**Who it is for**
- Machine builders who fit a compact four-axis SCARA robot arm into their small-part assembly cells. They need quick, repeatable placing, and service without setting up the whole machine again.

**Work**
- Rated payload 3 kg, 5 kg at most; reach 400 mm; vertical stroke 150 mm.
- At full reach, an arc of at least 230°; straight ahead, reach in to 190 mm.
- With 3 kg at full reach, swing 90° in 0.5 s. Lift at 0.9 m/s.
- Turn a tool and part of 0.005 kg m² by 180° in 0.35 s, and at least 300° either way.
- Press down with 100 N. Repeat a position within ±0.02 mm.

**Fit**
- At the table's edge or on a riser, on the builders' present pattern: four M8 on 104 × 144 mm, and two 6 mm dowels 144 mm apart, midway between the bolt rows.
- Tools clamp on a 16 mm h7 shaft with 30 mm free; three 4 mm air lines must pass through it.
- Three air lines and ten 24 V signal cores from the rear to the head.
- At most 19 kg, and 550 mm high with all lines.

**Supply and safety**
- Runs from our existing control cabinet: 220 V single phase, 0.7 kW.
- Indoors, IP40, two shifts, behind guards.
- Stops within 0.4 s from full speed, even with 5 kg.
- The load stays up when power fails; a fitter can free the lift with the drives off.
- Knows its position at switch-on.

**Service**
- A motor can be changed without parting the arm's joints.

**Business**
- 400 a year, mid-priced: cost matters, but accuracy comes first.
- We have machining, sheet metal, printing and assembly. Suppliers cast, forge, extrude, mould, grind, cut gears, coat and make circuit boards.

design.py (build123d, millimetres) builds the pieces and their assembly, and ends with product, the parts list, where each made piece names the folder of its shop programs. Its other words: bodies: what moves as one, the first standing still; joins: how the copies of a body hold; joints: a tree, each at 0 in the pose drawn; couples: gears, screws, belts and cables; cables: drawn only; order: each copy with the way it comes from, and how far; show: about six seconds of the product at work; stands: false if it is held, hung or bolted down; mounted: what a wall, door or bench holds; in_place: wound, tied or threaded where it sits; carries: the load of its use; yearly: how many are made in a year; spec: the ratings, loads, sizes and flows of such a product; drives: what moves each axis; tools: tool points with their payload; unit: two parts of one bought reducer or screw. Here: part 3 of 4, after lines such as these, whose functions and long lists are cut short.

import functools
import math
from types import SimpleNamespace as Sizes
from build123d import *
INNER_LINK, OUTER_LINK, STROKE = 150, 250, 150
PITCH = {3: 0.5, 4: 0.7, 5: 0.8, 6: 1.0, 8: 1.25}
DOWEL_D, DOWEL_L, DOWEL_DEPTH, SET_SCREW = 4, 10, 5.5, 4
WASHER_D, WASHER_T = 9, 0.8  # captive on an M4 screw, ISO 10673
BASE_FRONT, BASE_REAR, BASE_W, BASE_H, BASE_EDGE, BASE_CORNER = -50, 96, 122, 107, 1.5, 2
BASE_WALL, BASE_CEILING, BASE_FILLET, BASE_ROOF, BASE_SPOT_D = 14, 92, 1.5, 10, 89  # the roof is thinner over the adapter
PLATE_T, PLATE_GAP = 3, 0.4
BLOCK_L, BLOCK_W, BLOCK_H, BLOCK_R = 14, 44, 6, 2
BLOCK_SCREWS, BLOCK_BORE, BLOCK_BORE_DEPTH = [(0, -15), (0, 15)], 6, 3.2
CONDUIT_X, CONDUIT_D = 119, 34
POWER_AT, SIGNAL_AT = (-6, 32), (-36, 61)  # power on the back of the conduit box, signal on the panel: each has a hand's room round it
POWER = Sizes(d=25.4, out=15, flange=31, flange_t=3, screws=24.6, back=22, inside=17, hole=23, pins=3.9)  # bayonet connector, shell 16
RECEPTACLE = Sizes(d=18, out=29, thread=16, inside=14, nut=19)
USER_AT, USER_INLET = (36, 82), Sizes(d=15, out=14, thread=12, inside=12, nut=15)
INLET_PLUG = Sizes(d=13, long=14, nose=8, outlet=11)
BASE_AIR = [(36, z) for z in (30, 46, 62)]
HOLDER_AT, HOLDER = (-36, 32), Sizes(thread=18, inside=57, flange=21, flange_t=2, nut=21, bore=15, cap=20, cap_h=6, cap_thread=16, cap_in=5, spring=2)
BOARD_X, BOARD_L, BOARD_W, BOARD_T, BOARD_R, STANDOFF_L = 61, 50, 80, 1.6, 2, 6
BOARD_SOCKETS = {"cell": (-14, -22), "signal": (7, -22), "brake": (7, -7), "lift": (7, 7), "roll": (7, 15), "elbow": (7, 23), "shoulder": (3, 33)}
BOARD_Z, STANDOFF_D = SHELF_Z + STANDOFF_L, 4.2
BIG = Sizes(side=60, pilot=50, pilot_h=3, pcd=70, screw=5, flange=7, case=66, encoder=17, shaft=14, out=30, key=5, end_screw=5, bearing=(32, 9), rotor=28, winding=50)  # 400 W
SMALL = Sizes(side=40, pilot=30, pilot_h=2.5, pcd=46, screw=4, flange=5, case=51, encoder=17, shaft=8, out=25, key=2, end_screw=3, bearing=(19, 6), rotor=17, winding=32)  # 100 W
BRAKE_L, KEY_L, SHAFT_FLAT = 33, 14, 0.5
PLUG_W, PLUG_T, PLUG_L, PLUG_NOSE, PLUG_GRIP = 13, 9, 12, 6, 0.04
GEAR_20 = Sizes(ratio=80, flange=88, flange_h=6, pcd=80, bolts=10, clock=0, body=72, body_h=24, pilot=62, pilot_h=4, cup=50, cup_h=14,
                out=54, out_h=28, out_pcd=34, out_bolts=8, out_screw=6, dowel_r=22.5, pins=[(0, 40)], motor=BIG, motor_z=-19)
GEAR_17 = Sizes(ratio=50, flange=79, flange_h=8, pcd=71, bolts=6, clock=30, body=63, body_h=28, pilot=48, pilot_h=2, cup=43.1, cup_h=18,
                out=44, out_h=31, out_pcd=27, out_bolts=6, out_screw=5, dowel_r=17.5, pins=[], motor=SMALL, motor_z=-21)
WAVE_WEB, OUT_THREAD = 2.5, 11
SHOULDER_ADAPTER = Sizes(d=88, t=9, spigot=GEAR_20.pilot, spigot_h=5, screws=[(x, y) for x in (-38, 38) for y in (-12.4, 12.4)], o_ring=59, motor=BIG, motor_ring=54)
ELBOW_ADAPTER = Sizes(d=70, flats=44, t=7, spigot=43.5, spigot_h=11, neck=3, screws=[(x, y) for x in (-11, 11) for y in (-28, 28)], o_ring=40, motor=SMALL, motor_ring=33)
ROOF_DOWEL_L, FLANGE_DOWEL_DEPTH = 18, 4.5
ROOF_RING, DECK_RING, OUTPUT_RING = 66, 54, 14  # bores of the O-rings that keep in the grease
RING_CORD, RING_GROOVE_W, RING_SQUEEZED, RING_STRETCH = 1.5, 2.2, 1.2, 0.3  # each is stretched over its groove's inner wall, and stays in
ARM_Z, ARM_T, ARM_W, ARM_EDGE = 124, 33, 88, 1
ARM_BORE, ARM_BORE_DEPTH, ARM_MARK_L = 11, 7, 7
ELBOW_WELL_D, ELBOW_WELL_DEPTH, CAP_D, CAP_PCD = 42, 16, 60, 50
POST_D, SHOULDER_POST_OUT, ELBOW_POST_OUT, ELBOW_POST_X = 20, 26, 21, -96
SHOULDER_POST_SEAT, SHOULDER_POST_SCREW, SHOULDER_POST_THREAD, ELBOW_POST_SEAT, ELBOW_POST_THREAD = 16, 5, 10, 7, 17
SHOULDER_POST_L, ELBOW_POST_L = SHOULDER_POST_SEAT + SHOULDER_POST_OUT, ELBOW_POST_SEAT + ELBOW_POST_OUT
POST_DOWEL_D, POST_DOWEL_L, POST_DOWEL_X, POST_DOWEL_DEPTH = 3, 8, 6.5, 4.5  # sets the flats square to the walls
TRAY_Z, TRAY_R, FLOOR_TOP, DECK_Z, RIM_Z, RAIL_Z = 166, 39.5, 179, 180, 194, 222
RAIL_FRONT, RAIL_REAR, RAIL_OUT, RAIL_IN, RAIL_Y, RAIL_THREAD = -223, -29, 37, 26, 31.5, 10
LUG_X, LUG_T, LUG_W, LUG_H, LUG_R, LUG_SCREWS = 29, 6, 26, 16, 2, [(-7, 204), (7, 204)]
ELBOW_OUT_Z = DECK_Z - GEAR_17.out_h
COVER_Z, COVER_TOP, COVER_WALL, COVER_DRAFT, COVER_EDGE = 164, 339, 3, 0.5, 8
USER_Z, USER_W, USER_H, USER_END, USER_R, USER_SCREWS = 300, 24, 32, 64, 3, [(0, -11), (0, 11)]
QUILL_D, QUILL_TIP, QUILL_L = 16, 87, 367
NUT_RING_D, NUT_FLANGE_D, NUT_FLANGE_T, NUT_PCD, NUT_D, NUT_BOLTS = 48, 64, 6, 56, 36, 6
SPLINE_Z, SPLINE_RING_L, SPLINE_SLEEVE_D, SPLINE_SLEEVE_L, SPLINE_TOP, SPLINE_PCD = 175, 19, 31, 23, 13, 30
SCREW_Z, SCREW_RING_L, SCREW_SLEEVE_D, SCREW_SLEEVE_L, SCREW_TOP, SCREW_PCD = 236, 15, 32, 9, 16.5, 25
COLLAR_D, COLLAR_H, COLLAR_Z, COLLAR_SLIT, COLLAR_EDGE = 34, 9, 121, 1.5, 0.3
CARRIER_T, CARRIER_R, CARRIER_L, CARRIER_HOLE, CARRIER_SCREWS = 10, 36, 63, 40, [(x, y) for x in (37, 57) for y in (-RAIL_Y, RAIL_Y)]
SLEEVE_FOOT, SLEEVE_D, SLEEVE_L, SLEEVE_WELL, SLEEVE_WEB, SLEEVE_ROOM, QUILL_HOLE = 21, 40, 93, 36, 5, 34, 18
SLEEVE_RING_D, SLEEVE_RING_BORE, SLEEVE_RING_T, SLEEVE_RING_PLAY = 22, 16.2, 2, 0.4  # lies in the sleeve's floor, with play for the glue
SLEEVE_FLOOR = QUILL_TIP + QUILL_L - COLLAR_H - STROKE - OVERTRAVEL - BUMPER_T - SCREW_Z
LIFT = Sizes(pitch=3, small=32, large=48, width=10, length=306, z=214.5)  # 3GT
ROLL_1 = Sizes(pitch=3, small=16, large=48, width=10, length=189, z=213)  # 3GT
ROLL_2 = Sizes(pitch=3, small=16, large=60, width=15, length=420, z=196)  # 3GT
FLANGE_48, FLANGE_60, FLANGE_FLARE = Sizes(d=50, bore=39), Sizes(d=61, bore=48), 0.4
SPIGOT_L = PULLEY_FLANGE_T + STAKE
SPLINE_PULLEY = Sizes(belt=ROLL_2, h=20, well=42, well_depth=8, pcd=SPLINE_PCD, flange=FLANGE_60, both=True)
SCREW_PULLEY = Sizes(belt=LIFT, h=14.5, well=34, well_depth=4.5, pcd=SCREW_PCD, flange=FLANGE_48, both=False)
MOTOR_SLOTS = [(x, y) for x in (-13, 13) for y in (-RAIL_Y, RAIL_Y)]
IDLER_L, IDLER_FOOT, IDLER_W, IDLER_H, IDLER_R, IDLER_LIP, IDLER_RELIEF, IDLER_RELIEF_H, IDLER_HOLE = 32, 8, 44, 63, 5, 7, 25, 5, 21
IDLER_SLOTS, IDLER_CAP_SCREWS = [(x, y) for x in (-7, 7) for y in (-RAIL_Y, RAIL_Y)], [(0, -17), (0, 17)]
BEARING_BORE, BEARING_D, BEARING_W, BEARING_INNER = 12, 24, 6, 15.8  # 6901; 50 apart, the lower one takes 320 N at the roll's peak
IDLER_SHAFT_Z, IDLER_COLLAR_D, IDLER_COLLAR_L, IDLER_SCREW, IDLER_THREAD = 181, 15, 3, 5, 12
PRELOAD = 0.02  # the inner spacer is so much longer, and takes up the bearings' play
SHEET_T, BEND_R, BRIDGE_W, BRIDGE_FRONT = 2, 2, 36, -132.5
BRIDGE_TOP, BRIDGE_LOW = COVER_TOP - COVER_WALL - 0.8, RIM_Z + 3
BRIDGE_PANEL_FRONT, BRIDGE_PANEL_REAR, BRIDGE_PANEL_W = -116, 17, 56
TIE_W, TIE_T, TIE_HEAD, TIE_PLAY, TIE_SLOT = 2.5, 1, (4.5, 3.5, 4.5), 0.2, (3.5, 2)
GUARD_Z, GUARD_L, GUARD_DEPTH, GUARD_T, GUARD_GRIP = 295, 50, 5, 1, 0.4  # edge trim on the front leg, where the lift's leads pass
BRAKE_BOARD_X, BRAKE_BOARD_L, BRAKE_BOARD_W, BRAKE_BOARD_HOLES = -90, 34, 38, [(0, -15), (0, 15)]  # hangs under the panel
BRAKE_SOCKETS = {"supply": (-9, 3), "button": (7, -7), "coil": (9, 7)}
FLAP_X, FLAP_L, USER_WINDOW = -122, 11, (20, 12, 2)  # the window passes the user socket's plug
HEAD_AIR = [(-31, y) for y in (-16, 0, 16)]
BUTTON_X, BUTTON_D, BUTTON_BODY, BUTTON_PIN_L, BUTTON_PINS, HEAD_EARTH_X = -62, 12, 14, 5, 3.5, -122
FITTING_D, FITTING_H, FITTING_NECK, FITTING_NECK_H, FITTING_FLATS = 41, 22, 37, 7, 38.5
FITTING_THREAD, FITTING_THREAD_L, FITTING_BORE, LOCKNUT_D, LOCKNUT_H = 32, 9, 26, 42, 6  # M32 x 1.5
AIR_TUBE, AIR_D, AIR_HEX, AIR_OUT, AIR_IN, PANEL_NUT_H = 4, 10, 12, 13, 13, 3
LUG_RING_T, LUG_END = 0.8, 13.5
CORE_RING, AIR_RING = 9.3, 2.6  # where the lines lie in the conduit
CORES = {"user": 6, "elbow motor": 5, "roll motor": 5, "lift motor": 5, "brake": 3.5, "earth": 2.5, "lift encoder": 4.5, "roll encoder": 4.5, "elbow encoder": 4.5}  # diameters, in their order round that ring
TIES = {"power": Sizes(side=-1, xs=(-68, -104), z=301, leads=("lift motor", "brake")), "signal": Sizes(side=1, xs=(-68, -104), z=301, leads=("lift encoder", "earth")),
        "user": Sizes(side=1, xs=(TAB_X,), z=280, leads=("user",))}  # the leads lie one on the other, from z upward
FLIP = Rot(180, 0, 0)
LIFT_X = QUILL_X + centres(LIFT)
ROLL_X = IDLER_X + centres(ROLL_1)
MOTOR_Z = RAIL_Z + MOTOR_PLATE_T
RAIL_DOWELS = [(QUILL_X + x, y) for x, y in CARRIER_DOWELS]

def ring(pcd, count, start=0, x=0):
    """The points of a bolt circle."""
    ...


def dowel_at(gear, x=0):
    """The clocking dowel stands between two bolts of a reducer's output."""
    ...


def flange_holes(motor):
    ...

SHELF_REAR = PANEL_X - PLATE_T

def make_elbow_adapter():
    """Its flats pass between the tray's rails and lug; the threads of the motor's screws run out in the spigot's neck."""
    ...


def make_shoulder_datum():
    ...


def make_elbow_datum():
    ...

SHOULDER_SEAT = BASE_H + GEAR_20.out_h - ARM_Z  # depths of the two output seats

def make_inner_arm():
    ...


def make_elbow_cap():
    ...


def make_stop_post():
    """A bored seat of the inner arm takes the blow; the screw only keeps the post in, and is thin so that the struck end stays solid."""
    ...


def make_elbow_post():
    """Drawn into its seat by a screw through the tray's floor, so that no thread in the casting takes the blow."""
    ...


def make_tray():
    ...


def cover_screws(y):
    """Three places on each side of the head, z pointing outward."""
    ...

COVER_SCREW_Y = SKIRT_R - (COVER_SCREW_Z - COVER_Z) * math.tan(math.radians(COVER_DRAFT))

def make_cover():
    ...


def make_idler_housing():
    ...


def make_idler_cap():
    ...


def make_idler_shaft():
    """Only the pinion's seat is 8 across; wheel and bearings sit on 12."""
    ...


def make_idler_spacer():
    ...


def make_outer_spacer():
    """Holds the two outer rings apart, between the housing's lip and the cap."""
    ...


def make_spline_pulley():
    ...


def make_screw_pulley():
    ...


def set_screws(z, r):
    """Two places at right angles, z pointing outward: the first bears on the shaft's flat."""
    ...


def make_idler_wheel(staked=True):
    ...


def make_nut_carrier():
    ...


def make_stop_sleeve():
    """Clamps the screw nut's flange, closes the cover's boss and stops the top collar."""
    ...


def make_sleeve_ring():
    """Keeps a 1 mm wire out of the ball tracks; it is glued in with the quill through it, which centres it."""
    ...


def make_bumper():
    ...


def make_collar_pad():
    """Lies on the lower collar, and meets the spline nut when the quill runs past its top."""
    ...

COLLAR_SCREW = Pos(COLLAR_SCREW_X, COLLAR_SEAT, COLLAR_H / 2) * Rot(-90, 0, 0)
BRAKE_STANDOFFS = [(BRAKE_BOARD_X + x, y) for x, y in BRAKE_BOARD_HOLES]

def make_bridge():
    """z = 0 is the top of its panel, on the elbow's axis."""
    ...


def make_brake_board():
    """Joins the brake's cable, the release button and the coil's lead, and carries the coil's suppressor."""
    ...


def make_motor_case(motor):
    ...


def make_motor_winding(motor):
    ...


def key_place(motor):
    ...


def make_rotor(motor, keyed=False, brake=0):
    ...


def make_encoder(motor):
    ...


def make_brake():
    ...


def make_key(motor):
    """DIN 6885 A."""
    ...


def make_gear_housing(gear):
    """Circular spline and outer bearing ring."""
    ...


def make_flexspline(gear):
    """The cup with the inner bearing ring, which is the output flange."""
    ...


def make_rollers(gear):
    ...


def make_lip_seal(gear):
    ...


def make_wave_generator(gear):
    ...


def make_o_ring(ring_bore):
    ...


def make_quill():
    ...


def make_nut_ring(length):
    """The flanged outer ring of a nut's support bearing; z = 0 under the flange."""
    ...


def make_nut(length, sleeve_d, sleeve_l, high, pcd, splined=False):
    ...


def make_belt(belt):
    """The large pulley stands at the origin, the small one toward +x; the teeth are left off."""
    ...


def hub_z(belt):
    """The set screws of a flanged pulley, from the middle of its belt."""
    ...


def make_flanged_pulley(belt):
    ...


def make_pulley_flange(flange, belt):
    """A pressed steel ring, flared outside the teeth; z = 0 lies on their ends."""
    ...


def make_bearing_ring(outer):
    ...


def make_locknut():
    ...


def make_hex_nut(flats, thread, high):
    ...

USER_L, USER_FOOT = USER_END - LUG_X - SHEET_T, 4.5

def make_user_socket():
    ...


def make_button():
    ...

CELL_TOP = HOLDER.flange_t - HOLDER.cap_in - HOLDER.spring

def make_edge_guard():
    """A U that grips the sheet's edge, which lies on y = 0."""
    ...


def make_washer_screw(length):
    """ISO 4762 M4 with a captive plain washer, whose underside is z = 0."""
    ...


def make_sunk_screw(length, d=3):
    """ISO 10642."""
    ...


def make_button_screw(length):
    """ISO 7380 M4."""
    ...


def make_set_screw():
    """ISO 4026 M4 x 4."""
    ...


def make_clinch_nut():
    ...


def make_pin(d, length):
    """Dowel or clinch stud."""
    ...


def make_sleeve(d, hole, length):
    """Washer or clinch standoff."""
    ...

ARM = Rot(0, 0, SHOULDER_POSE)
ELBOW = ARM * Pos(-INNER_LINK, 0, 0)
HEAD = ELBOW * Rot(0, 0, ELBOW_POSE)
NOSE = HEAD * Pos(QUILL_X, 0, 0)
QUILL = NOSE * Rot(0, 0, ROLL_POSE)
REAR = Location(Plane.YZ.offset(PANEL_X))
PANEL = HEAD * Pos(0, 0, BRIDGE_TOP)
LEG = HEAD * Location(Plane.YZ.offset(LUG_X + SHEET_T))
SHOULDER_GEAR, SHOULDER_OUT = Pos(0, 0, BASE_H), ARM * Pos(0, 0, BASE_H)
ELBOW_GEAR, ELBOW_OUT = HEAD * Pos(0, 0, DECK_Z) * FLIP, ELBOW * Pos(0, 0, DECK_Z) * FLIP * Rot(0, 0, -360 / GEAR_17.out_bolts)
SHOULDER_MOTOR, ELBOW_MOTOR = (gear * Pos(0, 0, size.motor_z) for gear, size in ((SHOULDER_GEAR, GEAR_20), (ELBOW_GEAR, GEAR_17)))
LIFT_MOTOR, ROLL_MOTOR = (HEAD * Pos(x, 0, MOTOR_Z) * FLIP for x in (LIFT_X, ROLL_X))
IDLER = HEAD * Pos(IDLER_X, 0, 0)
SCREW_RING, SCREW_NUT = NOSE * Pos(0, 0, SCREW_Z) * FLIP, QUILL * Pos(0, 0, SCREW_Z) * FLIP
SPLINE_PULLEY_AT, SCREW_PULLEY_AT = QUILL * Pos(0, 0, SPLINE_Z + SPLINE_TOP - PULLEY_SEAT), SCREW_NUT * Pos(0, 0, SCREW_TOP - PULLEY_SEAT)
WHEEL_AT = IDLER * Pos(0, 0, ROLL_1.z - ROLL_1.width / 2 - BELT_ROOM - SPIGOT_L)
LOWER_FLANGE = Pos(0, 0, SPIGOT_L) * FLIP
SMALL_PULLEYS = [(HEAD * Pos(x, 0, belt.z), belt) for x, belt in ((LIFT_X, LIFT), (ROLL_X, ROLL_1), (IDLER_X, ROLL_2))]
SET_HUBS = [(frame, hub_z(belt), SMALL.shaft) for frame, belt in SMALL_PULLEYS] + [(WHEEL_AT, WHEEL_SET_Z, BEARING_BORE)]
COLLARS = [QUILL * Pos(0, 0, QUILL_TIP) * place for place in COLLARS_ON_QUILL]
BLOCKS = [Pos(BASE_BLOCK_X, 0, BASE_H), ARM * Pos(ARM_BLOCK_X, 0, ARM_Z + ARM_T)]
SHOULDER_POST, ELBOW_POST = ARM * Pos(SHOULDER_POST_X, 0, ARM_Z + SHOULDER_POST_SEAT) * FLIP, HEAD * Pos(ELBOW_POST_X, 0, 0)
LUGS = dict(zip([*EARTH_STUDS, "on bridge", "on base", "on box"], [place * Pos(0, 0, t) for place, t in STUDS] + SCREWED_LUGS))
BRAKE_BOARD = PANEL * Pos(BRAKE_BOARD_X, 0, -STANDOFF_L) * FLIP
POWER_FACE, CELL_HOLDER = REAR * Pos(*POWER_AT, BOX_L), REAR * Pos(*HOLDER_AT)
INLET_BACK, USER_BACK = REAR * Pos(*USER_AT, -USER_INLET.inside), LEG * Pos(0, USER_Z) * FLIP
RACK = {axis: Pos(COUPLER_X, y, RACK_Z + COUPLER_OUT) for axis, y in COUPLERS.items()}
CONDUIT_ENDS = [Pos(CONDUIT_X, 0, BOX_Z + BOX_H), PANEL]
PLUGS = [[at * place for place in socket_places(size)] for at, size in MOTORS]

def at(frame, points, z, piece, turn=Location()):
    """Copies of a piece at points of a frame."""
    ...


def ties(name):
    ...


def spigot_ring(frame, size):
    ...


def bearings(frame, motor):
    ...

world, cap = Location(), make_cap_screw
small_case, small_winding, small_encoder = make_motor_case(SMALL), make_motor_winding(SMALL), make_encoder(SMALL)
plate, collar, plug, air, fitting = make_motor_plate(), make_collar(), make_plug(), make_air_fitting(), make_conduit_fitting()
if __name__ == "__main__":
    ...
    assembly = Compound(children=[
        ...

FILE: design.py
        *at(world, GEAR_20.pins, BASE_H - (BASE_ROOF + ROOF_DOWEL_L) / 2, make_pin(DOWEL_D, ROOF_DOWEL_L)),  # Roof dowel
        SHOULDER_MOTOR * make_motor_case(BIG),  # Shoulder motor-1
        SHOULDER_MOTOR * make_motor_winding(BIG),  # Shoulder stator-1
        *bearings(SHOULDER_MOTOR, BIG),  # Shoulder motor bearing
        SHOULDER_MOTOR * make_rotor(BIG, keyed=True),  # Shoulder rotor-1
        SHOULDER_MOTOR * Pos(0, 0, -BIG.case) * make_encoder(BIG),  # Shoulder encoder-1
        *at(SHOULDER_MOTOR, flange_holes(BIG), -BIG.flange, cap(5, 14), FLIP),  # Shoulder motor screw
        SHOULDER_MOTOR * key_place(BIG) * make_key(BIG),  # Shoulder key-1
        SHOULDER_GEAR * Pos(0, 0, -RING_SQUEEZED / 2) * make_o_ring(ROOF_RING),  # Roof O-ring-1
        spigot_ring(SHOULDER_MOTOR, SHOULDER_ADAPTER),  # Shoulder adapter O-ring-1
        SHOULDER_MOTOR * Pos(0, 0, RING_SQUEEZED / 2) * make_o_ring(SHOULDER_ADAPTER.motor_ring),  # Shoulder motor O-ring-1
        SHOULDER_GEAR * make_gear_housing(GEAR_20),  # Shoulder circular spline-1
        SHOULDER_GEAR * make_rollers(GEAR_20),  # Shoulder crossed rollers-1
        SHOULDER_GEAR * make_lip_seal(GEAR_20),  # Shoulder lip seal-1
        SHOULDER_OUT * make_flexspline(GEAR_20),  # Shoulder flexspline-1
        SHOULDER_GEAR * make_wave_generator(GEAR_20),  # Shoulder wave generator-1
        SHOULDER_MOTOR * Pos(0, 0, BIG.out + WAVE_WEB) * cap(5, 12),  # Shoulder end screw-1
        *at(SHOULDER_GEAR, ring(GEAR_20.pcd, GEAR_20.bolts), GEAR_20.flange_h, cap(4, 14)),  # Shoulder flange screw
        # inner arm
        ARM * Pos(0, 0, ARM_Z) * make_inner_arm(),  # Inner arm-1
        *at(ARM, ring(GEAR_20.out_pcd, GEAR_20.out_bolts), ARM_Z + ARM_T - ARM_BORE_DEPTH, cap(6, 25)),  # Shoulder output screw
        *[ARM * Pos(*p, z - DOWEL_L / 2) * make_pin(DOWEL_D, DOWEL_L) for p, z in ((dowel_at(GEAR_20), ARM_Z + SHOULDER_SEAT), (dowel_at(GEAR_17, -INNER_LINK), ELBOW_OUT_Z))],  # Dowel
        *[frame * Pos(0, 0, gear.out_h + RING_SQUEEZED / 2) * make_o_ring(OUTPUT_RING) for frame, gear in ((SHOULDER_OUT, GEAR_20), (ELBOW_OUT, GEAR_17))],  # Output O-ring
        BLOCKS[0] * make_shoulder_datum(),  # Shoulder datum-1
        BLOCKS[1] * make_elbow_datum(),  # Elbow datum-1
        *[screw for place in BLOCKS for screw in at(place, BLOCK_SCREWS, BLOCK_H - BLOCK_BORE_DEPTH, cap(3, 8))],  # Block screw
        SHOULDER_POST * make_stop_post(),  # Stop post-1
        SHOULDER_POST * Pos(POST_DOWEL_X, 0, -POST_DOWEL_L / 2) * make_pin(POST_DOWEL_D, POST_DOWEL_L),  # Post dowel-1
        SHOULDER_POST * Pos(0, 0, SHOULDER_POST_L) * make_sunk_screw(50, SHOULDER_POST_SCREW),  # Post screw-1
        *at(ELBOW, ring(GEAR_17.out_pcd, GEAR_17.out_bolts), ARM_Z + ELBOW_WELL_DEPTH, cap(5, 16), FLIP),  # Elbow output screw
        ELBOW * Pos(0, 0, ARM_Z + PLATE_T) * FLIP * make_elbow_cap(),  # Elbow cap-1
        *at(ELBOW, ring(CAP_PCD, 3), ARM_Z, make_sunk_screw(8), FLIP),  # Elbow cap screw
        # elbow
        HEAD * Pos(0, 0, TRAY_Z) * make_tray(),  # Tray-1
        ELBOW_POST * Pos(0, 0, TRAY_Z - ELBOW_POST_OUT) * make_elbow_post(),  # Elbow post-1
        ELBOW_POST * Pos(0, 0, FLOOR_TOP) * make_sunk_screw(20, 8),  # Elbow post screw-1
        ELBOW_MOTOR * make_elbow_adapter(),  # Elbow adapter-1
        *at(ELBOW_MOTOR, ELBOW_ADAPTER.screws, 0, cap(4, 14), FLIP),  # Elbow adapter screw
        spigot_ring(ELBOW_MOTOR, ELBOW_ADAPTER),  # Elbow adapter O-ring-1
        ELBOW_MOTOR * small_case,  # Elbow motor-1
        ELBOW_MOTOR * small_winding,  # Elbow stator-1
        *bearings(ELBOW_MOTOR, SMALL),  # Elbow motor bearing
        ELBOW_MOTOR * make_rotor(SMALL, keyed=True),  # Elbow rotor-1
        ELBOW_MOTOR * Pos(0, 0, -SMALL.case) * small_encoder,  # Elbow encoder-1
        *at(ELBOW_MOTOR, flange_holes(SMALL), -SMALL.flange, cap(4, 10), FLIP),  # Elbow motor screw
        ELBOW_MOTOR * key_place(SMALL) * make_key(SMALL),  # Elbow key-1
        ELBOW_GEAR * Pos(0, 0, -RING_SQUEEZED / 2) * make_o_ring(DECK_RING),  # O-ring-1

        ELBOW_MOTOR * Pos(0, 0, RING_SQUEEZED / 2) * make_o_ring(ELBOW_ADAPTER.motor_ring),  # Elbow motor O-ring-1
        ELBOW_GEAR * make_gear_housing(GEAR_17),  # Elbow circular spline-1
        ELBOW_GEAR * make_rollers(GEAR_17),  # Elbow crossed rollers-1
        ELBOW_GEAR * make_lip_seal(GEAR_17),  # Elbow lip seal-1
        ELBOW_OUT * make_flexspline(GEAR_17),  # Elbow flexspline-1
        ELBOW_GEAR * make_wave_generator(GEAR_17),  # Elbow wave generator-1
        ELBOW_MOTOR * Pos(0, 0, SMALL.out + WAVE_WEB) * cap(3, 8),  # Elbow end screw-1
        *at(ELBOW_GEAR, ring(GEAR_17.pcd, GEAR_17.bolts, GEAR_17.clock), GEAR_17.flange_h, cap(4, 18)),  # Elbow flange screw
        # lift and roll drives
        *at(HEAD, [(LIFT_X, 0), (ROLL_X, 0)], RAIL_Z, plate),  # Motor plate
        *at(HEAD, [(m + x, y) for m in (LIFT_X, ROLL_X) for x, y in MOTOR_SLOTS], MOTOR_Z, cap(4, 12)),  # Plate screw
        LIFT_MOTOR * small_case,  # Lift motor-1
        LIFT_MOTOR * small_winding,  # Lift stator-1
        *bearings(LIFT_MOTOR, SMALL),  # Lift motor bearing
        LIFT_MOTOR * make_rotor(SMALL, brake=BRAKE_L),  # Lift rotor-1
        LIFT_MOTOR * Pos(0, 0, -SMALL.case) * make_brake(),  # Lift brake-1
        LIFT_MOTOR * Pos(0, 0, -SMALL.case - BRAKE_L) * small_encoder,  # Lift encoder-1
        ROLL_MOTOR * small_case,  # Roll motor-1
        ROLL_MOTOR * small_winding,  # Roll stator-1
        *bearings(ROLL_MOTOR, SMALL),  # Roll motor bearing
        ROLL_MOTOR * make_rotor(SMALL),  # Roll rotor-1
        ROLL_MOTOR * Pos(0, 0, -SMALL.case) * small_encoder,  # Roll encoder-1
        *[screw for motor in (LIFT_MOTOR, ROLL_MOTOR) for screw in at(motor, flange_holes(SMALL), -SMALL.flange, cap(4, 10), FLIP)],  # Motor screw
        *[power * plug for power, encoder in PLUGS],  # Power plug
        *[encoder * plug for power, encoder in PLUGS],  # Encoder plug
        SMALL_PULLEYS[0][0] * make_flanged_pulley(LIFT),  # Lift motor pulley-1
        SMALL_PULLEYS[1][0] * make_flanged_pulley(ROLL_1),  # Roll motor pulley-1
        SMALL_PULLEYS[2][0] * make_flanged_pulley(ROLL_2),  # Idler pinion-1
        WHEEL_AT * make_idler_wheel(),  # Idler wheel-1
        *[place * make_pulley_flange(FLANGE_48, LIFT) for place in (WHEEL_AT * LOWER_FLANGE, SCREW_PULLEY_AT * Pos(0, 0, SCREW_PULLEY.h - SPIGOT_L))],  # Pulley flange
        *[frame * place * make_set_screw() for frame, z, shaft in SET_HUBS for place in set_screws(z, shaft / 2 + SET_SCREW)],  # Set screw
        IDLER * Pos(0, 0, RAIL_Z) * make_idler_housing(),  # Idler housing-1
        *at(IDLER, IDLER_SLOTS, RAIL_Z + IDLER_FOOT, make_washer_screw(16)),  # Idler screw
        IDLER * Pos(0, 0, IDLER_SHAFT_Z) * make_idler_shaft(),  # Idler shaft-1
        *[IDLER * Pos(0, 0, RAIL_Z + z) * make_bearing_ring(True) for z in (IDLER_LIP, IDLER_H - BEARING_W)],  # Idler bearing outer ring
        *[IDLER * Pos(0, 0, RAIL_Z + z) * make_bearing_ring(False) for z in (IDLER_LIP, IDLER_H - BEARING_W + PRELOAD)],  # Idler bearing inner ring
        IDLER * Pos(0, 0, RAIL_Z + IDLER_LIP + BEARING_W) * make_idler_spacer(),  # Idler spacer-1
        IDLER * Pos(0, 0, RAIL_Z + IDLER_LIP + BEARING_W) * make_outer_spacer(),  # Outer spacer-1
        IDLER * Pos(0, 0, RAIL_Z + IDLER_H + PRELOAD) * make_sleeve(15, 5.3, 1.2),  # Idler washer-1
        IDLER * Pos(0, 0, RAIL_Z + IDLER_H + PRELOAD + 1.2) * cap(IDLER_SCREW, 10),  # Idler end screw-1
        IDLER * Pos(0, 0, RAIL_Z + IDLER_H) * make_idler_cap(),  # Idler cap-1
        *at(IDLER, IDLER_CAP_SCREWS, RAIL_Z + IDLER_H + SHEET_T, cap(3, 8)),  # Idler cap screw
        NOSE * Pos(0, 0, LIFT.z) * make_belt(LIFT),  # Lift belt-1
        IDLER * Pos(0, 0, ROLL_1.z) * make_belt(ROLL_1),  # First roll belt-1
        NOSE * Pos(0, 0, ROLL_2.z) * make_belt(ROLL_2),  # Second roll belt-1
        # quill
        NOSE * Pos(0, 0, SPLINE_Z) * make_nut_ring(SPLINE_RING_L),  # Spline bearing ring-1
        QUILL * Pos(0, 0, SPLINE_Z) * make_nut(SPLINE_RING_L, SPLINE_SLEEVE_D, SPLINE_SLEEVE_L, SPLINE_TOP, SPLINE_PCD, True),  # Spline nut-1
        *at(NOSE, ring(NUT_PCD, NUT_BOLTS), SPLINE_Z + NUT_FLANGE_T, cap(4, 14)),  # Spline ring screw
        SPLINE_PULLEY_AT * make_spline_pulley(),  # Spline pulley-1
        *[SPLINE_PULLEY_AT * place * make_pulley_flange(FLANGE_60, ROLL_2) for place in (LOWER_FLANGE, Pos(0, 0, SPLINE_PULLEY.h - SPIGOT_L))],  # Spline pulley flange
        *at(SPLINE_PULLEY_AT, ring(SPLINE_PCD, NUT_BOLTS), SPLINE_PULLEY.h - SPLINE_PULLEY.well_depth, cap(4, 18)),  # Spline pulley screw
        NOSE * Pos(0, 0, RAIL_Z) * make_nut_carrier(),  # Nut carrier-1
        *at(NOSE, CARRIER_SCREWS, RAIL_Z + CARRIER_T, cap(4, 18)),  # Carrier screw
        *at(HEAD, RAIL_DOWELS, RAIL_Z - DOWEL_DEPTH, make_pin(DOWEL_D, DOWEL_L)),  # Carrier dowel
        SCREW_RING * make_nut_ring(SCREW_RING_L),  # Screw bearing ring-1
        SCREW_NUT * make_nut(SCREW_RING_L, SCREW_SLEEVE_D, SCREW_SLEEVE_L, SCREW_TOP, SCREW_PCD),  # Ball nut-1
        SCREW_PULLEY_AT * make_screw_pulley(),  # Screw pulley-1
        *at(SCREW_PULLEY_AT, ring(SCREW_PCD, NUT_BOLTS), SCREW_PULLEY.h - SCREW_PULLEY.well_depth, cap(4, 14)),  # Screw pulley screw
        NOSE * Pos(0, 0, SCREW_Z) * make_stop_sleeve(),  # Stop sleeve-1
        *at(NOSE, ring(NUT_PCD, NUT_BOLTS), SCREW_Z + SLEEVE_FOOT, cap(4, 35)),  # Sleeve screw
        NOSE * Pos(0, 0, SCREW_Z + SLEEVE_FLOOR - SLEEVE_RING_T) * make_sleeve_ring(),  # Sleeve ring-1
        NOSE * Pos(0, 0, SCREW_Z + SLEEVE_FLOOR) * make_bumper(),  # Bumper-1
        QUILL * Pos(0, 0, QUILL_TIP) * make_quill(),  # Quill-1
        *[place * collar for place in COLLARS],  # Collar
        *[place * COLLAR_SCREW * cap(4, 18) for place in COLLARS],  # Collar screw
        COLLARS[0] * Pos(0, 0, COLLAR_H) * make_collar_pad(),  # Collar pad-1
        # bridge and cover
        PANEL * make_bridge(),  # Bridge-1
        *at(HEAD, [(FLAP_X, -RAIL_Y), (FLAP_X, RAIL_Y)], RAIL_Z + SHEET_T, cap(4, 10)),  # Flap screw
        *at(LEG, LUG_SCREWS, 0, make_button_screw(8)),  # Leg screw
        PANEL * Pos(0, 0, -SHEET_T) * FLIP * make_locknut(),  # Conduit locknut-1
        PANEL * Pos(BUTTON_X, 0) * make_button(),  # Brake release button-1
        PANEL * Pos(BUTTON_X, 0, -SHEET_T) * FLIP * make_hex_nut(14, BUTTON_D, 2),  # Button nut-1
        *at(PANEL, BRAKE_STANDOFFS, 0, make_sleeve(STANDOFF_D, 3, STANDOFF_L), FLIP),  # Standoff
        BRAKE_BOARD * make_brake_board(),  # Brake board-1
        *at(BRAKE_BOARD, BRAKE_BOARD_HOLES, BOARD_T, cap(3, 6)),  # Board screw
        *[HEAD * Pos(BRIDGE_FRONT + SHEET_T / 2, 0, GUARD_Z) * Rot(0, 0, turn) * Pos(0, BRIDGE_W / 2) * make_edge_guard() for turn in (0, 180)],  # Edge guard
        *ties("power"),  # Power lead tie
        *ties("signal"),  # Signal lead tie
        *ties("user"),  # User lead tie
        *at(LEG * Pos(0, USER_Z), USER_SCREWS, -SHEET_T, make_clinch_nut(), FLIP),  # Clinch nut
        HEAD * Pos(0, 0, COVER_Z) * make_cover(),  # Cover-1
        *[HEAD * place * make_sunk_screw(8) for place in cover_screws(COVER_SCREW_Y + 0.03)],  # Cover screw
        LEG * Pos(0, USER_Z) * make_user_socket(),  # User socket-1
        USER_BACK * plug,  # User plug-1
        *at(LEG * Pos(0, USER_Z), USER_SCREWS, USER_FOOT, cap(3, 8)),  # Socket screw
    ])


# ================================================================ harness
UP, DOWN, AHEAD, BACK = (0, 0, 1), (0, 0, -1), (-1, 0, 0), (1, 0, 0)
FITTING_TOP = FITTING_H + FITTING_NECK_H
CONDUIT_BOW = [("base", (112, 1, 240), (-0.1, 0.01, 1)), ("inner arm", (50, 11, 420), (-0.63, 0.1, 0.77)), ("inner arm", (-64, 28, 473), (-1, 0.15, 0)),
               ("inner arm", (-130, 37, 438), (-0.5, 0.07, -0.86))]


def spot(frame, point):
    return [round(v, 2) for v in (frame * Pos(*point)).position]


def way(frame, direction):
    return [round(v, 3) for v in ((frame * Pos(*direction)).position - frame.position).normalized()]


def stop(body, frame, point, direction):
    return [body, spot(frame, point), way(frame, direction)]


def in_base(point, direction):
    return stop("base", Location(), point, direction)


def in_head(point, direction):
    return stop("outer arm", HEAD, point, direction)


def along_conduit(r=0, turn=0, start=-FITTING_THREAD_L, end=-FITTING_THREAD_L):
    """The way through the conduit, r off its middle; turn 0 is the inside of the bow."""
    low, high = (place.position for place in CONDUIT_ENDS)
    across = Vector(0, 0, 1).cross(high - low).normalized()
    ends = [("base", low + (0, 0, z), UP) for z in sorted({start, FITTING_TOP})], [("outer arm", high + (0, 0, z), DOWN) for z in sorted({end, FITTING_TOP}, reverse=True)]
    stops = []
    for body, point, direction in ends[0] + CONDUIT_BOW + ends[1]:
        shift = across.cross(Vector(direction).normalized()) * math.cos(math.radians(turn)) + across * math.sin(math.radians(turn))
        stops.append(stop(body, Location(), Vector(point) + shift * r, direction))
    return stops


def flowing(first, points, last):
    """The stops of a lead between two ends, each (point, direction), by way of points; at a tie the direction is given too."""
    stops = [first, *[p if len(p) == 2 else (p, None) for p in points], last]
    places = [Vector(point) for point, direction in stops]
    return [first, *[(tuple(b), given or tuple((b - a).normalized() + (c - b).normalized())) for a, b, c, (_, given) in zip(places, places[1:], places[2:], stops[1:])], last]


def tied(name, number=0):
    """Where a lead passes through one of its ties."""
    tie = next(t for t in TIES.values() if name in t.leads)
    beneath = sum(CORES[other] for other in tie.leads[:tie.leads.index(name)])
    return (tie.xs[number], tie.side * (BRIDGE_PANEL_W / 2 - SHEET_T - CORES[name] / 2), tie.z + beneath + (CORES[name] + TIE_PLAY) / 2), AHEAD


def end(frame, point, direction):
    return spot(frame, point), way(frame, direction)


def line(name, d, finish, r, turn, source, target):
    """From its plug or fitting behind the rear panel, round the bend in the conduit box and through the conduit, to its end in the head."""
    middle = along_conduit(r, turn)
    x, y, z = middle[0][1]
    window, mouth = ((SHELF_REAR, y, z - (x - SHELF_REAR)), BACK), (spot(HEAD.inverse(), middle[-1][1]), DOWN)
    return {"d": d, "finish": finish, "through": [in_base(*p) for p in flowing(source, WAYS[name], window)] + middle + [in_head(*p) for p in flowing(mouth, HEAD_WAYS[name], target)[1:]]}


def core(name, finish, source, target):
    return line(name, CORES[name], finish, CORE_RING, 360 * list(CORES).index(name) / len(CORES), source, target)


def lead(name, d, finish, first, last):
    return {"d": d, "finish": finish, "through": [in_base(*p) for p in flowing(first, WAYS[name], last)]}


def head_lead(name, d, finish, first, last):
    return {"d": d, "finish": finish, "through": [in_head(*p) for p in flowing(first, HEAD_WAYS[name], last)]}


def behind_panel(place, depth):
    return end(REAR, (*place, -depth), DOWN)


def on_board(name, direction=UP):
    return (BOARD_X + BOARD_SOCKETS[name][0], BOARD_SOCKETS[name][1], BOARD_Z + BOARD_T), direction


def on_brake_board(name, direction):
    return end(HEAD.inverse() * BRAKE_BOARD, (*BRAKE_SOCKETS[name], BOARD_T), direction)


def at_lug(name, direction, frame=Location()):
    return end(frame.inverse() * LUGS[name], (LUG_END, 0, 2), direction)


def at_power(pin):
    return end(POWER_FACE, (*pin, -POWER.inside), DOWN)


def at_rack(axis):
    return end(RACK[axis], (0, 0, PLUG_L), UP)


def at_motor(axis, plug, aside=0):
    """The back of a plug in the head; 0 is the power plug, 1 the encoder's."""
    return end(HEAD.inverse() * PLUGS[("shoulder", "elbow", "lift", "roll").index(axis)][plug], (aside, 0, PLUG_L), DOWN)


AIR_HEADS = [HEAD_AIR[k] for k in (0, 2, 1)]
POWER_PINS = dict(zip(("shoulder", "lift", "roll", "elbow"), ring(3.6 * POWER.pins, 4, 135)))
WAYS = {  # where the leads lie in the base
    "shoulder feed": [(105, -14, 32), (79, -16, 24), (57, -18, 27)],
    "lift feed": [(104, -11, 25), (69, -10, 24), (52, -8, 32)],
    "roll feed": [(111, -1, 25), (77, 1, 19), (56, 4, 27)],
    "elbow feed": [(95, -1, 28), (73, 2, 25), (53, 15, 29)],
    "shoulder motor": [(53, -25, 82), (66, -35, 85), (76, -42, 74), (74, -42, 55), (58, -38, 45)],
    "elbow motor": [(52, 10, 84), (64, -7, 80), (80, -7, 51)],
    "roll motor": [(52, 0, 84), (62, -13, 86), (70, -20, 76), (78, -12, 48)],
    "lift motor": [(58, -18, 88), (75, -27, 80), (76, -16, 45), (82, -11, 38)],
    "brake": [(75, -6, 24)],
    "supply earth": [(114, -8, 34), (100, -16, 45), (94, -15, 53)],
    "base earth": [(86, -16, 58), (75, -31, 62), (59, -44, 75), (60, -39, 88), (77, -26, 87)],
    "box earth": [(95, 11, 23), (91, 13, 38), (90, 13, 47)],
    "earth": [(87, 7, 61), (75, 11, 44), (79, 4, 32)],
    "signal": [(68, -33, 56), (62, -25, 41)],
    "shoulder encoder": [(74, 41, 61), (62, 40, 72), (47, 38, 69), (28, 35, 40)],
    "elbow encoder": [(71, 18, 28), (82, 9, 42)],
    "roll encoder": [(72, 13, 25), (82, 10, 36)],
    "lift encoder": [(75, 7, 26)],
    "cell": [(45, -27, 16)],
    "user": [(73, 13, 78), (71, 5, 66), (78, 2, 53)],
    "air 1": [(69, 28, 32), (68, 12, 35), (79, 0, 37)],
    "air 2": [(67, 24, 45), (69, 10, 42), (81, 3, 39)],
    "air 3": [(69, 28, 58), (70, 11, 49), (81, 2, 43)],
}
HEAD_WAYS = {  # and in the head, from the elbow's axis
    "elbow motor": [(2, -23, 282), (1, -26, 267)],
    "roll motor": [(-6, -14, 310), (-38, -25, 297)],
    "lift motor": [(-15, -12, 303), (-48, -19, 301), tied("lift motor"), tied("lift motor", 1), (-118, -22, 302), (-140, -26, 296)],
    "brake": [(-17, -5, 312), (-35, -12, 309), tied("brake"), (-77, -22, 309), (-92, -7, 313)],
    "button": [(-66, 2, 307), (-75, 5, 305), (-82, 8, 311)],
    "coil": [(-84, -10, 318), tied("brake", 1), (-121, -22, 307), (-151, -26, 295)],
    "earth": [(-33, 12, 311), (-46, 17, 310), tied("earth"), tied("earth", 1), (-113, 23, 310), (-120, 22, 327)],
    "elbow encoder": [(7, 6, 311), (3, 13, 287), (1, 26, 268)],
    "roll encoder": [(-4, 12, 310), (-32, 24, 298)],
    "lift encoder": [(-8, 12, 313), (-28, 20, 307), (-48, 20, 305), tied("lift encoder"), tied("lift encoder", 1), (-120, 22, 301), (-137, 25, 296)],
    "user": [(12, 1, 310), (12, 12, 294), (4, 20, 286), tied("user"), (-24, 17, 279), (-29, -1, 271), (-23, -15, 274), (-11, -19, 284), (9, -2, 298)],
    "air 1": [(-9, -4, 309), (-24, -12, 308)],
    "air 2": [(-8, 6, 309), (-23, 13, 308)],
    "air 3": [(-2, 0, 311), (-13, 0, 305), (-25, 0, 309)],
}
HARNESS = [
    {"d": CONDUIT_D, "finish": "black plastic", "through": along_conduit(0, 0, FITTING_H / 2, FITTING_H / 2)},  # polyamide conduit
    *[lead(f"{axis} feed", 4.5, "orange rubber", at_power(pin), end(RACK[axis], (0, 0, -PLUG_L), UP)) for axis, pin in POWER_PINS.items()],  # receptacle to coupler
    lead("shoulder motor", 6, "orange rubber", at_rack("shoulder"), end(PLUGS[0][0], (0, 0, PLUG_L), DOWN)),
    *[core(f"{axis} motor", "orange rubber", at_rack(axis), at_motor(axis, 0)) for axis in ("elbow", "roll", "lift")],
    core("brake", "grey rubber", on_board("brake"), on_brake_board("supply", DOWN)),  # three cores
    head_lead("button", 3, "grey rubber", ((BUTTON_X, 0, BRIDGE_TOP - BUTTON_BODY - BUTTON_PIN_L), DOWN), on_brake_board("button", DOWN)),  # three cores, one from each pin
    head_lead("coil", CORES["brake"], "grey rubber", on_brake_board("coil", UP), at_motor("lift", 0, -4.5)),  # two cores on to the brake's poles in the lift motor's plug
    lead("supply earth", 2.5, "green rubber", at_power((0, 0)), at_lug("supply", AHEAD)),
    lead("base earth", 2.5, "green rubber", at_lug("base", BACK), at_lug("on base", AHEAD)),
    lead("box earth", 2.5, "green rubber", at_lug("on box", BACK), at_lug("box", AHEAD)),
    core("earth", "green rubber", at_lug("head", BACK), at_lug("on bridge", AHEAD, HEAD)),  # earth of the head
    lead("signal", 5.5, "black rubber", behind_panel(SIGNAL_AT, RECEPTACLE.inside), on_board("signal", DOWN)),  # 5 V, the four encoder pairs, the brake's three cores and the screen
    lead("shoulder encoder", 4.5, "black rubber", on_board("shoulder"), end(PLUGS[0][1], (0, 0, PLUG_L), DOWN)),
    *[core(f"{axis} encoder", "black rubber", on_board(axis), at_motor(axis, 1)) for axis in ("elbow", "roll", "lift")],
    lead("cell", 2, "red rubber", end(CELL_HOLDER, (0, -HOLDER.thread / 2, 3 - HOLDER.inside), (0.3, -1, 0)), on_board("cell", DOWN)),  # two cores
    core("user", "grey rubber", end(INLET_BACK, (-INLET_PLUG.outlet, 0, -INLET_PLUG.long / 2), AHEAD), ((LUG_X + SHEET_T - PLUG_L, 0, USER_Z), BACK)),  # ten cores, with a loop so that the plug comes out with the socket
    *[line(f"air {k}", AIR_TUBE, "blue plastic", AIR_RING, turn, behind_panel(start, AIR_IN), ((*head, BRIDGE_TOP - AIR_IN), UP)) for k, (turn, start, head) in enumerate(zip((120, 240, 0), BASE_AIR, AIR_HEADS), 1)],
]


# ================================================================ product
def copies(name, count, first=1):
    return [f"{name}-{k}" for k in range(first, first + count)]


def one(*names):
    return [f"{name}-1" for name in names]


def made(name, material, finish, **more):
    return {name: {"folder": name.lower().replace(" ", "_"), "material": material, "finish": finish, **more}}


def bought(what, finish, grams, material="steel", **more):
    return {"bought": what, "finish": finish, "material": material, "grams": grams, **more}


def thread(d, start, end, male=False, pitch=None):
    return {"male": male, "d": d, "pitch": pitch or PITCH[d], "from": [round(v, 3) for v in start], "to": [round(v, 3) for v in end]}


def threads(d, points, z, depth):
    return [thread(d, (x, y, z), (x, y, z - depth)) for x, y in points]


def motor_pieces(axis, what, motor, grams, keyed):
    return {f"{axis} motor": bought(what, "black paint", round(0.47 * grams)),
            f"{axis} stator": bought(what, "copper", round(0.24 * grams)),
            f"{axis} motor bearing": bought(what, "steel", round(0.02 * grams)),
            f"{axis} rotor": bought(what, "steel", round(0.18 * grams), threads=threads(motor.end_screw, [(0, 0)], motor.out, 2.5 * motor.end_screw) if keyed else []),
            f"{axis} encoder": bought(what, "dark red plastic", round(0.07 * grams), "PBT-GF30")}


def gear_pieces(axis, size, gear, grams):
    what = f"strain wave reducer unit, cup type, size {size}, {gear.ratio}:1, with crossed roller bearing"
    return {f"{axis} circular spline": bought(what, "blackened steel", round(0.55 * grams)),
            f"{axis} crossed rollers": bought(what, "steel", round(0.02 * grams)),
            f"{axis} lip seal": bought(what, "black rubber", 3, "rubber NBR"),
            f"{axis} flexspline": bought(what, "blackened steel", round(0.3 * grams), threads=threads(gear.out_screw, ring(gear.out_pcd, gear.out_bolts), gear.out_h, OUT_THREAD + 0.5)),
            f"{axis} wave generator": bought(what, "steel", round(0.13 * grams))}


def pulley_piece(belt, grams):
    holes = [thread(SET_SCREW, place.position, (place * Pos(0, 0, -SMALL.shaft / 2)).position) for place in set_screws(hub_z(belt), SMALL.shaft)]
    return bought(f"flanged timing pulley {belt.pitch}GT, {belt.small} teeth, for a {belt.width} mm belt, bore 8", "aluminium", grams, "aluminium", threads=holes)


def belt_piece(belt, grams):
    return bought(f"timing belt {belt.pitch}GT-{belt.length}-{belt.width}", "black rubber", grams, "rubber CR")


def panel_thread(d, depth, pitch=1):
    return [thread(d, (0, 0, 0), (0, 0, -depth), True, pitch)]


def nut_thread(d, high, pitch=1):
    return [thread(d, (0, 0, high), (0, 0, 0), False, pitch)]


def motor_unit(axis):
    return one(f"{axis} motor", f"{axis} stator", f"{axis} rotor", f"{axis} encoder") + copies(f"{axis} motor bearing", 2) + one("Lift brake") * (axis == "Lift")


def motor_body(axis):
    return [c for c in motor_unit(axis) if "rotor" not in c]


def gear_unit(axis):
    """A reducer as it is sold, less its wave generator, which goes on the motor."""
    return one(*[f"{axis} {part}" for part in ("circular spline", "crossed rollers", "lip seal", "flexspline")])


def put(what, frame=None, direction=UP, travel=40):
    return {"put": what, "from": way(frame or Location(), direction), "travel": travel}


def slid_in(what, ahead):
    """Lowered into the slack belt, then drawn back in its slots."""
    return {"put": what, "path": [[round(ahead * v, 2) for v in way(HEAD, AHEAD)], [0, 0, 150]]}


def pulley_steps(pulley, first):
    return [put([pulley], None, DOWN, 50), put([f"Set screw-{first}"], HEAD, BACK, 15), put([f"Set screw-{first + 1}"], HEAD, (0, 1, 0), 15)]


def belt_motor(axis, number):
    return {"group": f"{axis.lower()} drive", "steps": [{"put": [f"Motor plate-{number}"]}, put(motor_unit(axis)), put(copies("Motor screw", 4, 4 * number - 3), travel=110),
                                                       *pulley_steps(f"{axis} motor pulley-1", 2 * number - 1)]}


def geared_motor(axis, adapter_name, frame):
    """Motor, adapter and wave generator are put together on the bench, with the key in view."""
    return {"group": f"{axis.lower()} drive", "steps": [
        {"put": motor_unit(axis)}, put(one(f"{axis} key"), frame, BACK, 10),
        {"group": f"{axis.lower()} adapter", "steps": [{"put": one(adapter_name)}, put(one(f"{axis} motor O-ring"), frame, DOWN), {"put": one(f"{axis} adapter O-ring"), "in_place": "opened"}]},
        put([f"@{axis.lower()} adapter"], frame), put(copies(f"{axis} motor screw", 4), frame, DOWN, 90), put(one(f"{axis} wave generator"), frame), put(one(f"{axis} end screw"), frame)]}


def hinge(name, on_body, moves, frame, z, **more):
    return {"name": name, "type": "hinge", "on": on_body, "moves": moves, "at": spot(frame, (0, 0, z)), "axis": [0, 0, 1], **more}


WHITE, ALUMINIUM = "#f2f2f0 paint", "aluminium 6061-T6"
SERVO_400 = "AC servo motor 400 W 200 V 2.6 A, 60 mm, 1.27 N m, 6000 rpm, shaft seal, absolute encoder"
SERVO_100 = "AC servo motor 100 W 200 V 1.1 A, 40 mm, 0.32 N m, 6000 rpm, shaft seal, absolute encoder"
SERVO_BRAKED = SERVO_100 + ", spring-applied 24 V 0.32 N m brake"
BALL_SCREW, BALL_SPLINE = "rotary-nut ball screw 1616 on a hollow spline shaft", "rotary ball spline nut 16 with support bearing"
# All screws but those of cover and plates are set with thread locker, which is not listed
SCREWS = {"ISO10642 M3x8": ["Front screw", "Rear screw", "Floor screw", "Bracket screw", "Elbow cap screw", "Cover screw"], "ISO10642 M8x20": ["Elbow post screw"], "ISO4762 M3x6": ["Board screw"],
          "ISO4762 M3x8": ["Block screw", "Elbow end screw", "Idler cap screw", "Socket screw", "Receptacle screw"], "ISO4762 M4x8": ["Earth screw"], "ISO4762 M5x10": ["Idler end screw"],
          "ISO4762 M4x10": ["Box screw", "Motor screw", "Elbow motor screw", "Flap screw"], "ISO4762 M4x12": ["Plate screw"],
          "ISO4762 M4x14": ["Shoulder flange screw", "Elbow adapter screw", "Spline ring screw", "Screw pulley screw"],
          "ISO4762 M4x18": ["Elbow flange screw", "Spline pulley screw", "Shoulder adapter screw", "Carrier screw", "Collar screw"],
          "ISO4762 M4x35": ["Sleeve screw"], "ISO4762 M5x12": ["Shoulder end screw"], "ISO4762 M5x14": ["Shoulder motor screw"], "ISO4762 M5x16": ["Elbow output screw"],
          "ISO4762 M6x25": ["Shoulder output screw"], "ISO10642 M5x50": ["Post screw"], "ISO7380 M4x8": ["Leg screw"], "ISO4026 M4x4": ["Set screw"]}

TIE_COPIES = [c for name, tie in TIES.items() for c in copies(f"{name.title()} lead tie", len(tie.xs))]

product = {
    "name": "Four-axis SCARA robot, 400 mm, 3 kg",
    "yearly": 400,
    "pieces": {
        **made("Base", "aluminium 6063-T6", WHITE), **made("Front plate", "steel DC01", WHITE), **made("Rear panel", "steel DC01", WHITE), **made("Floor plate", "steel DC01", "zinc steel"),
        **made("Conduit box", ALUMINIUM, WHITE), **made("Motor adapter", "steel C45", "blackened steel"), **made("Shoulder datum", ALUMINIUM, WHITE), **made("Junction board", "FR4", "green plastic"),
        **made("Inner arm", ALUMINIUM, WHITE), **made("Elbow cap", "steel DC01", WHITE), **made("Stop post", "brass C360", "brass"), **made("Tray", "aluminium A356", WHITE),
        **made("Motor plate", "mild steel S235", "zinc steel"), **made("Idler housing", ALUMINIUM, "aluminium"), **made("Idler cap", "steel DC01", "zinc steel"),
        **made("Idler shaft", "alloy steel 42CrMo4", "blackened steel"), **made("Idler spacer", "stainless steel 303", "stainless steel"), **made("Idler wheel", ALUMINIUM, "aluminium", set=True),
        **made("Spline pulley", ALUMINIUM, "aluminium", set=True), **made("Screw pulley", ALUMINIUM, "aluminium", set=True), **made("Nut carrier", "steel C45", "blackened steel"),
        **made("Stop sleeve", ALUMINIUM, "aluminium"), **made("Bumper", "rubber NBR", "black rubber"), **made("Collar", "stainless steel 303", "stainless steel"),
        **made("Bridge", "structural steel S355", "zinc steel"), **made("Cover", "ABS V0", "#f2f2f0 plastic"), **made("Outer spacer", "stainless steel 303", "stainless steel"),
        **made("Elbow datum", ALUMINIUM, WHITE), **made("Connector bracket", "steel DC01", "zinc steel"), **made("Elbow adapter", "steel C45", "blackened steel"),
        **made("Elbow post", "brass C360", "brass"), **made("Sleeve ring", "brass C360", "brass"), **made("Collar pad", "rubber NBR", "black rubber"), **made("Brake board", "FR4", "green plastic"),
        **motor_pieces("Shoulder", SERVO_400, BIG, 1300, True), **motor_pieces("Elbow", SERVO_100, SMALL, 500, True),
        **motor_pieces("Lift", SERVO_BRAKED, SMALL, 500, False), **motor_pieces("Roll", SERVO_100, SMALL, 500, False),
        "Lift brake": bought(SERVO_BRAKED, "dark grey paint", 250),
        **gear_pieces("Shoulder", 20, GEAR_20, 980), **gear_pieces("Elbow", 17, GEAR_17, 680),
        "Shoulder key": bought("parallel key DIN 6885 A 5x5x14", "steel", 2.5), "Elbow key": bought("parallel key DIN 6885 A 2x2x14", "steel", 0.4),
        "Quill": bought(BALL_SCREW, "steel", 295),
        "Ball nut": bought(BALL_SCREW, "steel", 240, threads=threads(4, ring(SCREW_PCD, NUT_BOLTS), SCREW_TOP, OUT_THREAD - 1)),
        "Screw bearing ring": bought(BALL_SCREW, "steel", 160),
        "Spline nut": bought(BALL_SPLINE, "steel", 290, threads=threads(4, ring(SPLINE_PCD, NUT_BOLTS), SPLINE_TOP, OUT_THREAD - 1)),
        "Spline bearing ring": bought(BALL_SPLINE, "steel", 190),
        "Lift motor pulley": pulley_piece(LIFT, 26), "Roll motor pulley": pulley_piece(ROLL_1, 7), "Idler pinion": pulley_piece(ROLL_2, 9),
        "Pulley flange": bought("pressed flange for 48-tooth 3GT pulley bar, 50 x 39 x 1", "zinc steel", 6),
        "Spline pulley flange": bought("pressed flange for 60-tooth 3GT pulley bar, 61 x 48 x 1", "zinc steel", 9),
        "Lift belt": belt_piece(LIFT, 8), "First roll belt": belt_piece(ROLL_1, 5), "Second roll belt": belt_piece(ROLL_2, 16),
        "Idler bearing outer ring": {"bought": "BEARING 6901"}, "Idler bearing inner ring": {"bought": "BEARING 6901"},
        **{name: {"bought": f"ORING {size}x{RING_CORD}", "material": "rubber NBR"}
           for name, size in (("O-ring", DECK_RING), ("Roof O-ring", ROOF_RING), ("Output O-ring", OUTPUT_RING), ("Shoulder motor O-ring", SHOULDER_ADAPTER.motor_ring),
                              ("Elbow motor O-ring", ELBOW_ADAPTER.motor_ring), ("Shoulder adapter O-ring", SHOULDER_ADAPTER.o_ring), ("Elbow adapter O-ring", ELBOW_ADAPTER.o_ring))},
        "Clinch nut": {"bought": "CLINCH M3"}, "Bracket nut": {"bought": "CLINCH M3"}, "Idler washer": bought("large washer ISO 7093 M5", "zinc steel", 1.5),
        "Dowel": {"bought": "ISO2338 4x10"}, "Carrier dowel": {"bought": "ISO2338 4x10"}, "Roof dowel": {"bought": "ISO2338 4x18"}, "Post dowel": {"bought": "ISO2338 3x8"},

        "Standoff": {"bought": "STANDOFF M3x6"}, "Earth stud": {"bought": "STUD M4x12"}, "Earth nut": {"bought": "ISO10511 M4"},
        "Earth lug": bought("crimp ring terminal M4 with a toothed ring", "tin", 1, "copper"),
        **{f"{name.title()} lead tie": bought("cable tie 2.5 x 100, cut flush", "black plastic", 0.2, "PA6") for name in TIES},
        "Edge guard": bought("clip-on edge trim for 2 mm sheet, 50 long", "black plastic", 1, "PVC", flexible=True),
        "Conduit fitting": bought("swivel conduit fitting M32x1.5 for 34 mm conduit", "black plastic", 35, "PA6", threads=panel_thread(FITTING_THREAD, FITTING_THREAD_L, 1.5)),
        "Harness insert": bought("slit multi-hole sealing insert for an M32 fitting, bored to the cables", "black rubber", 3, "rubber NBR"),
        "Conduit locknut": bought("locknut M32x1.5", "black plastic", 5, "PA6", threads=nut_thread(FITTING_THREAD, LOCKNUT_H, 1.5)),
        "Power receptacle": bought("keyed bayonet power connector, shell 16, 19 crimp contacts of 1.6 mm, 500 V 13 A, leading earth contact joined to its shell", "black plastic", 40, "zinc"),
        "Signal receptacle": bought("keyed circular signal connector M16, 14 pole, 60 V 3 A, screened", "black plastic", 40, "zinc", threads=panel_thread(RECEPTACLE.thread, RECEPTACLE.inside)),
        "Receptacle nut": bought("panel nut M16x1", "nickel", 3, "brass", threads=nut_thread(RECEPTACLE.thread, PANEL_NUT_H)),
        "User inlet": bought("keyed circular feed-through connector M12, 12 pole", "nickel", 18, "brass", threads=panel_thread(USER_INLET.thread, USER_INLET.inside)),
        "Inlet plug": bought("angled push-pull plug M12, 12 pole", "black plastic", 8, "PBT-GF30"), "User plug": bought("keyed latching plug, 10 pole", "black plastic", 3, "PBT-GF30"),
        "Coupler": bought("keyed snap-in panel socket, 4 pole and screen, 400 V 9 A", "black plastic", 4, "PA6"),
        "Coupler plug": bought("keyed latching plug, 4 pole and screen, 400 V 9 A", "black plastic", 5, "PBT-GF30"),
        "Inlet nut": bought("panel nut M12x1", "nickel", 2, "brass", threads=nut_thread(USER_INLET.thread, PANEL_NUT_H)),
        "User socket": bought("keyed rectangular feed-through connector, 10 pole, screw-on", "#303030 plastic", 30, "PBT-GF30"),
        "Air fitting": bought("bulkhead push-in union for 4 mm tube, M10x1", "brass", 14, "brass", threads=panel_thread(AIR_D, AIR_IN - 3)),
        "Air fitting nut": bought("panel nut M10x1", "brass", 1.5, "brass", threads=nut_thread(AIR_D, PANEL_NUT_H)),
        "Power plug": bought("keyed motor plug, 6 pole, 400 V 9 A", "black plastic", 5, "PBT-GF30"), "Encoder plug": bought("keyed encoder plug, 7 pole", "black plastic", 4, "PBT-GF30"),
        "Brake release button": bought("flat momentary changeover push button 24 V 1 A, M12x0.75", "red plastic", 6, "PBT-GF30", threads=panel_thread(BUTTON_D, BUTTON_BODY, 0.75)),
        "Button nut": bought("panel nut M12x0.75", "nickel", 1, "brass", threads=nut_thread(BUTTON_D, 2, 0.75)),
        "Backup cell": bought("lithium primary cell ER14505 3.6 V", "purple plastic", 19),
        "Cell holder": bought("panel holder for one AA cell, M18x1", "black plastic", 12, "PA6-GF30",
                              threads=panel_thread(HOLDER.thread, 12) + [thread(HOLDER.cap_thread, (0, 0, HOLDER.flange_t), (0, 0, CELL_TOP), False, 1)]),
        "Holder cap": bought("screw cap M16x1 of an AA cell holder, with its contact spring", "black plastic", 3, "PA6-GF30", threads=panel_thread(HOLDER.cap_thread, HOLDER.cap_in)),
        "Holder nut": bought("panel nut M18x1", "nickel", 3, "brass", threads=nut_thread(HOLDER.thread, PANEL_NUT_H)),
        "Idler screw": bought("socket head screw M4x16 with captive plain washer, ISO 10644", "blackened steel", 2.6, threads=panel_thread(4, 16 - WASHER_T, PITCH[4])),
        **{name: {"bought": size, "finish": "stainless steel" if "10642" in size else "blackened steel"} for size, names in SCREWS.items() for name in names},
    },
    "bodies": {
        "base": one("Base"),
        "shoulder rotor": one("Shoulder rotor", "Shoulder key", "Shoulder wave generator", "Shoulder end screw"),
        "inner arm": [*one("Inner arm", "Shoulder flexspline", "Elbow flexspline", "Stop post", "Post dowel", "Post screw", "Elbow cap", "Elbow datum"), *copies("Block screw", 2, 3), *copies("Dowel", 2),
                      *copies("Output O-ring", 2), *copies("Shoulder output screw", 8), *copies("Elbow output screw", 6), *copies("Elbow cap screw", 3)],
        "outer arm": [*one("Tray", "Elbow circular spline", "Elbow crossed rollers", "Elbow lip seal", "Elbow motor O-ring", "Idler housing", "Outer spacer", "Idler cap", "Lift belt", "First roll belt", "Second roll belt",
                           "Spline bearing ring", "Screw bearing ring", "Nut carrier", "Stop sleeve", "Sleeve ring", "Bumper", "Bridge", "Conduit locknut", "Brake release button", "Button nut", "Cover", "User socket"),
                      *one("User plug", "O-ring", "Elbow adapter", "Elbow adapter O-ring", "Elbow post", "Elbow post screw"),
                      "Conduit fitting-2", "Harness insert-2", "Earth stud-5", "Earth lug-5", "Earth nut-5",
                      "Brake board-1", *copies("Standoff", 2, 5), *copies("Board screw", 2, 5), *copies("Edge guard", 2), *TIE_COPIES,
                      *motor_body("Elbow"), *motor_body("Lift"), *motor_body("Roll"), *copies("Power plug", 3, 2), *copies("Encoder plug", 3, 2),
                      *copies("Air fitting", 3, 4), *copies("Air fitting nut", 3, 4),
                      *[c for name, count in (("Elbow motor screw", 4), ("Elbow flange screw", 6), ("Motor plate", 2), ("Plate screw", 8), ("Motor screw", 8), ("Idler screw", 4),
                                              ("Idler bearing outer ring", 2), ("Idler cap screw", 2), ("Spline ring screw", 6), ("Carrier screw", 4), ("Sleeve screw", 6),
                                              ("Flap screw", 2), ("Leg screw", 2), ("Cover screw", 6), ("Socket screw", 2), ("Clinch nut", 2), ("Elbow adapter screw", 4), ("Carrier dowel", 2)) for c in copies(name, count)]],
        "elbow rotor": one("Elbow rotor", "Elbow key", "Elbow wave generator", "Elbow end screw"),
        "lift rotor": one("Lift rotor", "Lift motor pulley") + copies("Set screw", 2),
        "roll rotor": one("Roll rotor", "Roll motor pulley") + copies("Set screw", 2, 3),
        "idler": one("Idler shaft", "Idler pinion", "Idler wheel", "Pulley flange", "Idler spacer", "Idler washer", "Idler end screw") + copies("Set screw", 4, 5) + copies("Idler bearing inner ring", 2),
        "spline nut": one("Spline nut", "Spline pulley") + copies("Spline pulley flange", 2) + copies("Spline pulley screw", 6),
        "ball nut": one("Ball nut", "Screw pulley") + ["Pulley flange-2"] + copies("Screw pulley screw", 6),
        "quill": one("Quill", "Collar pad") + copies("Collar", 2) + copies("Collar screw", 2),
    },
    "joins": [
        *[[c, "Connector bracket-1", "press"] for c in copies("Standoff", 4) + copies("Bracket nut", 2)], *[[c, "Bridge-1", "press"] for c in copies("Clinch nut", 2) + copies("Standoff", 2, 5) + ["Earth stud-5"]],
        *[[c, "Rear panel-1", "press"] for c in copies("Earth stud", 4)],  # these fifteen clinch: the sheet flows into a groove under a knurled head
        *[[c, "Tray-1", "press"] for c in copies("Carrier dowel", 2)], ["Roof dowel-1", "Base-1", "press"],  # m6 in H7
        *[[c, "Inner arm-1", "press"] for c in copies("Dowel", 2) + one("Post dowel")],  # m6 in H7, and shut in between two blind holes
        *[[c, "Idler shaft-1", "press"] for c in copies("Idler bearing inner ring", 2)],  # k5, and clamped by the end screw
        *[[f"Harness insert-{k}", f"Conduit fitting-{k}", "press"] for k in (1, 2)],
        *[[f"{kind} plug-{k}", f"{axis} motor-1", "press"] for kind in ("Power", "Encoder") for k, axis in enumerate(("Shoulder", "Elbow", "Lift", "Roll"), 1)],  # plugs latch
        *[[f"Coupler plug-{k}", f"Coupler-{k}", "press"] for k in range(1, 5)], ["Inlet plug-1", "User inlet-1", "press"], ["User plug-1", "User socket-1", "press"],
        *[[c, "Quill-1", "clamp"] for c in copies("Collar", 2)], ["Sleeve ring-1", "Stop sleeve-1", "glue"], ["Bumper-1", "Stop sleeve-1", "glue"], ["Collar pad-1", "Collar-1", "glue"],
        *[[c, "Connector bracket-1", "snap"] for c in copies("Coupler", 4)],
        ["Idler wheel-1", "Pulley flange-1", "stake"], ["Screw pulley-1", "Pulley flange-2", "stake"], *[["Spline pulley-1", c, "stake"] for c in copies("Spline pulley flange", 2)],
        *[[c, "Bridge-1", "tie"] for c in TIE_COPIES], *[[c, "Bridge-1", "clamp"] for c in copies("Edge guard", 2)],
    ],
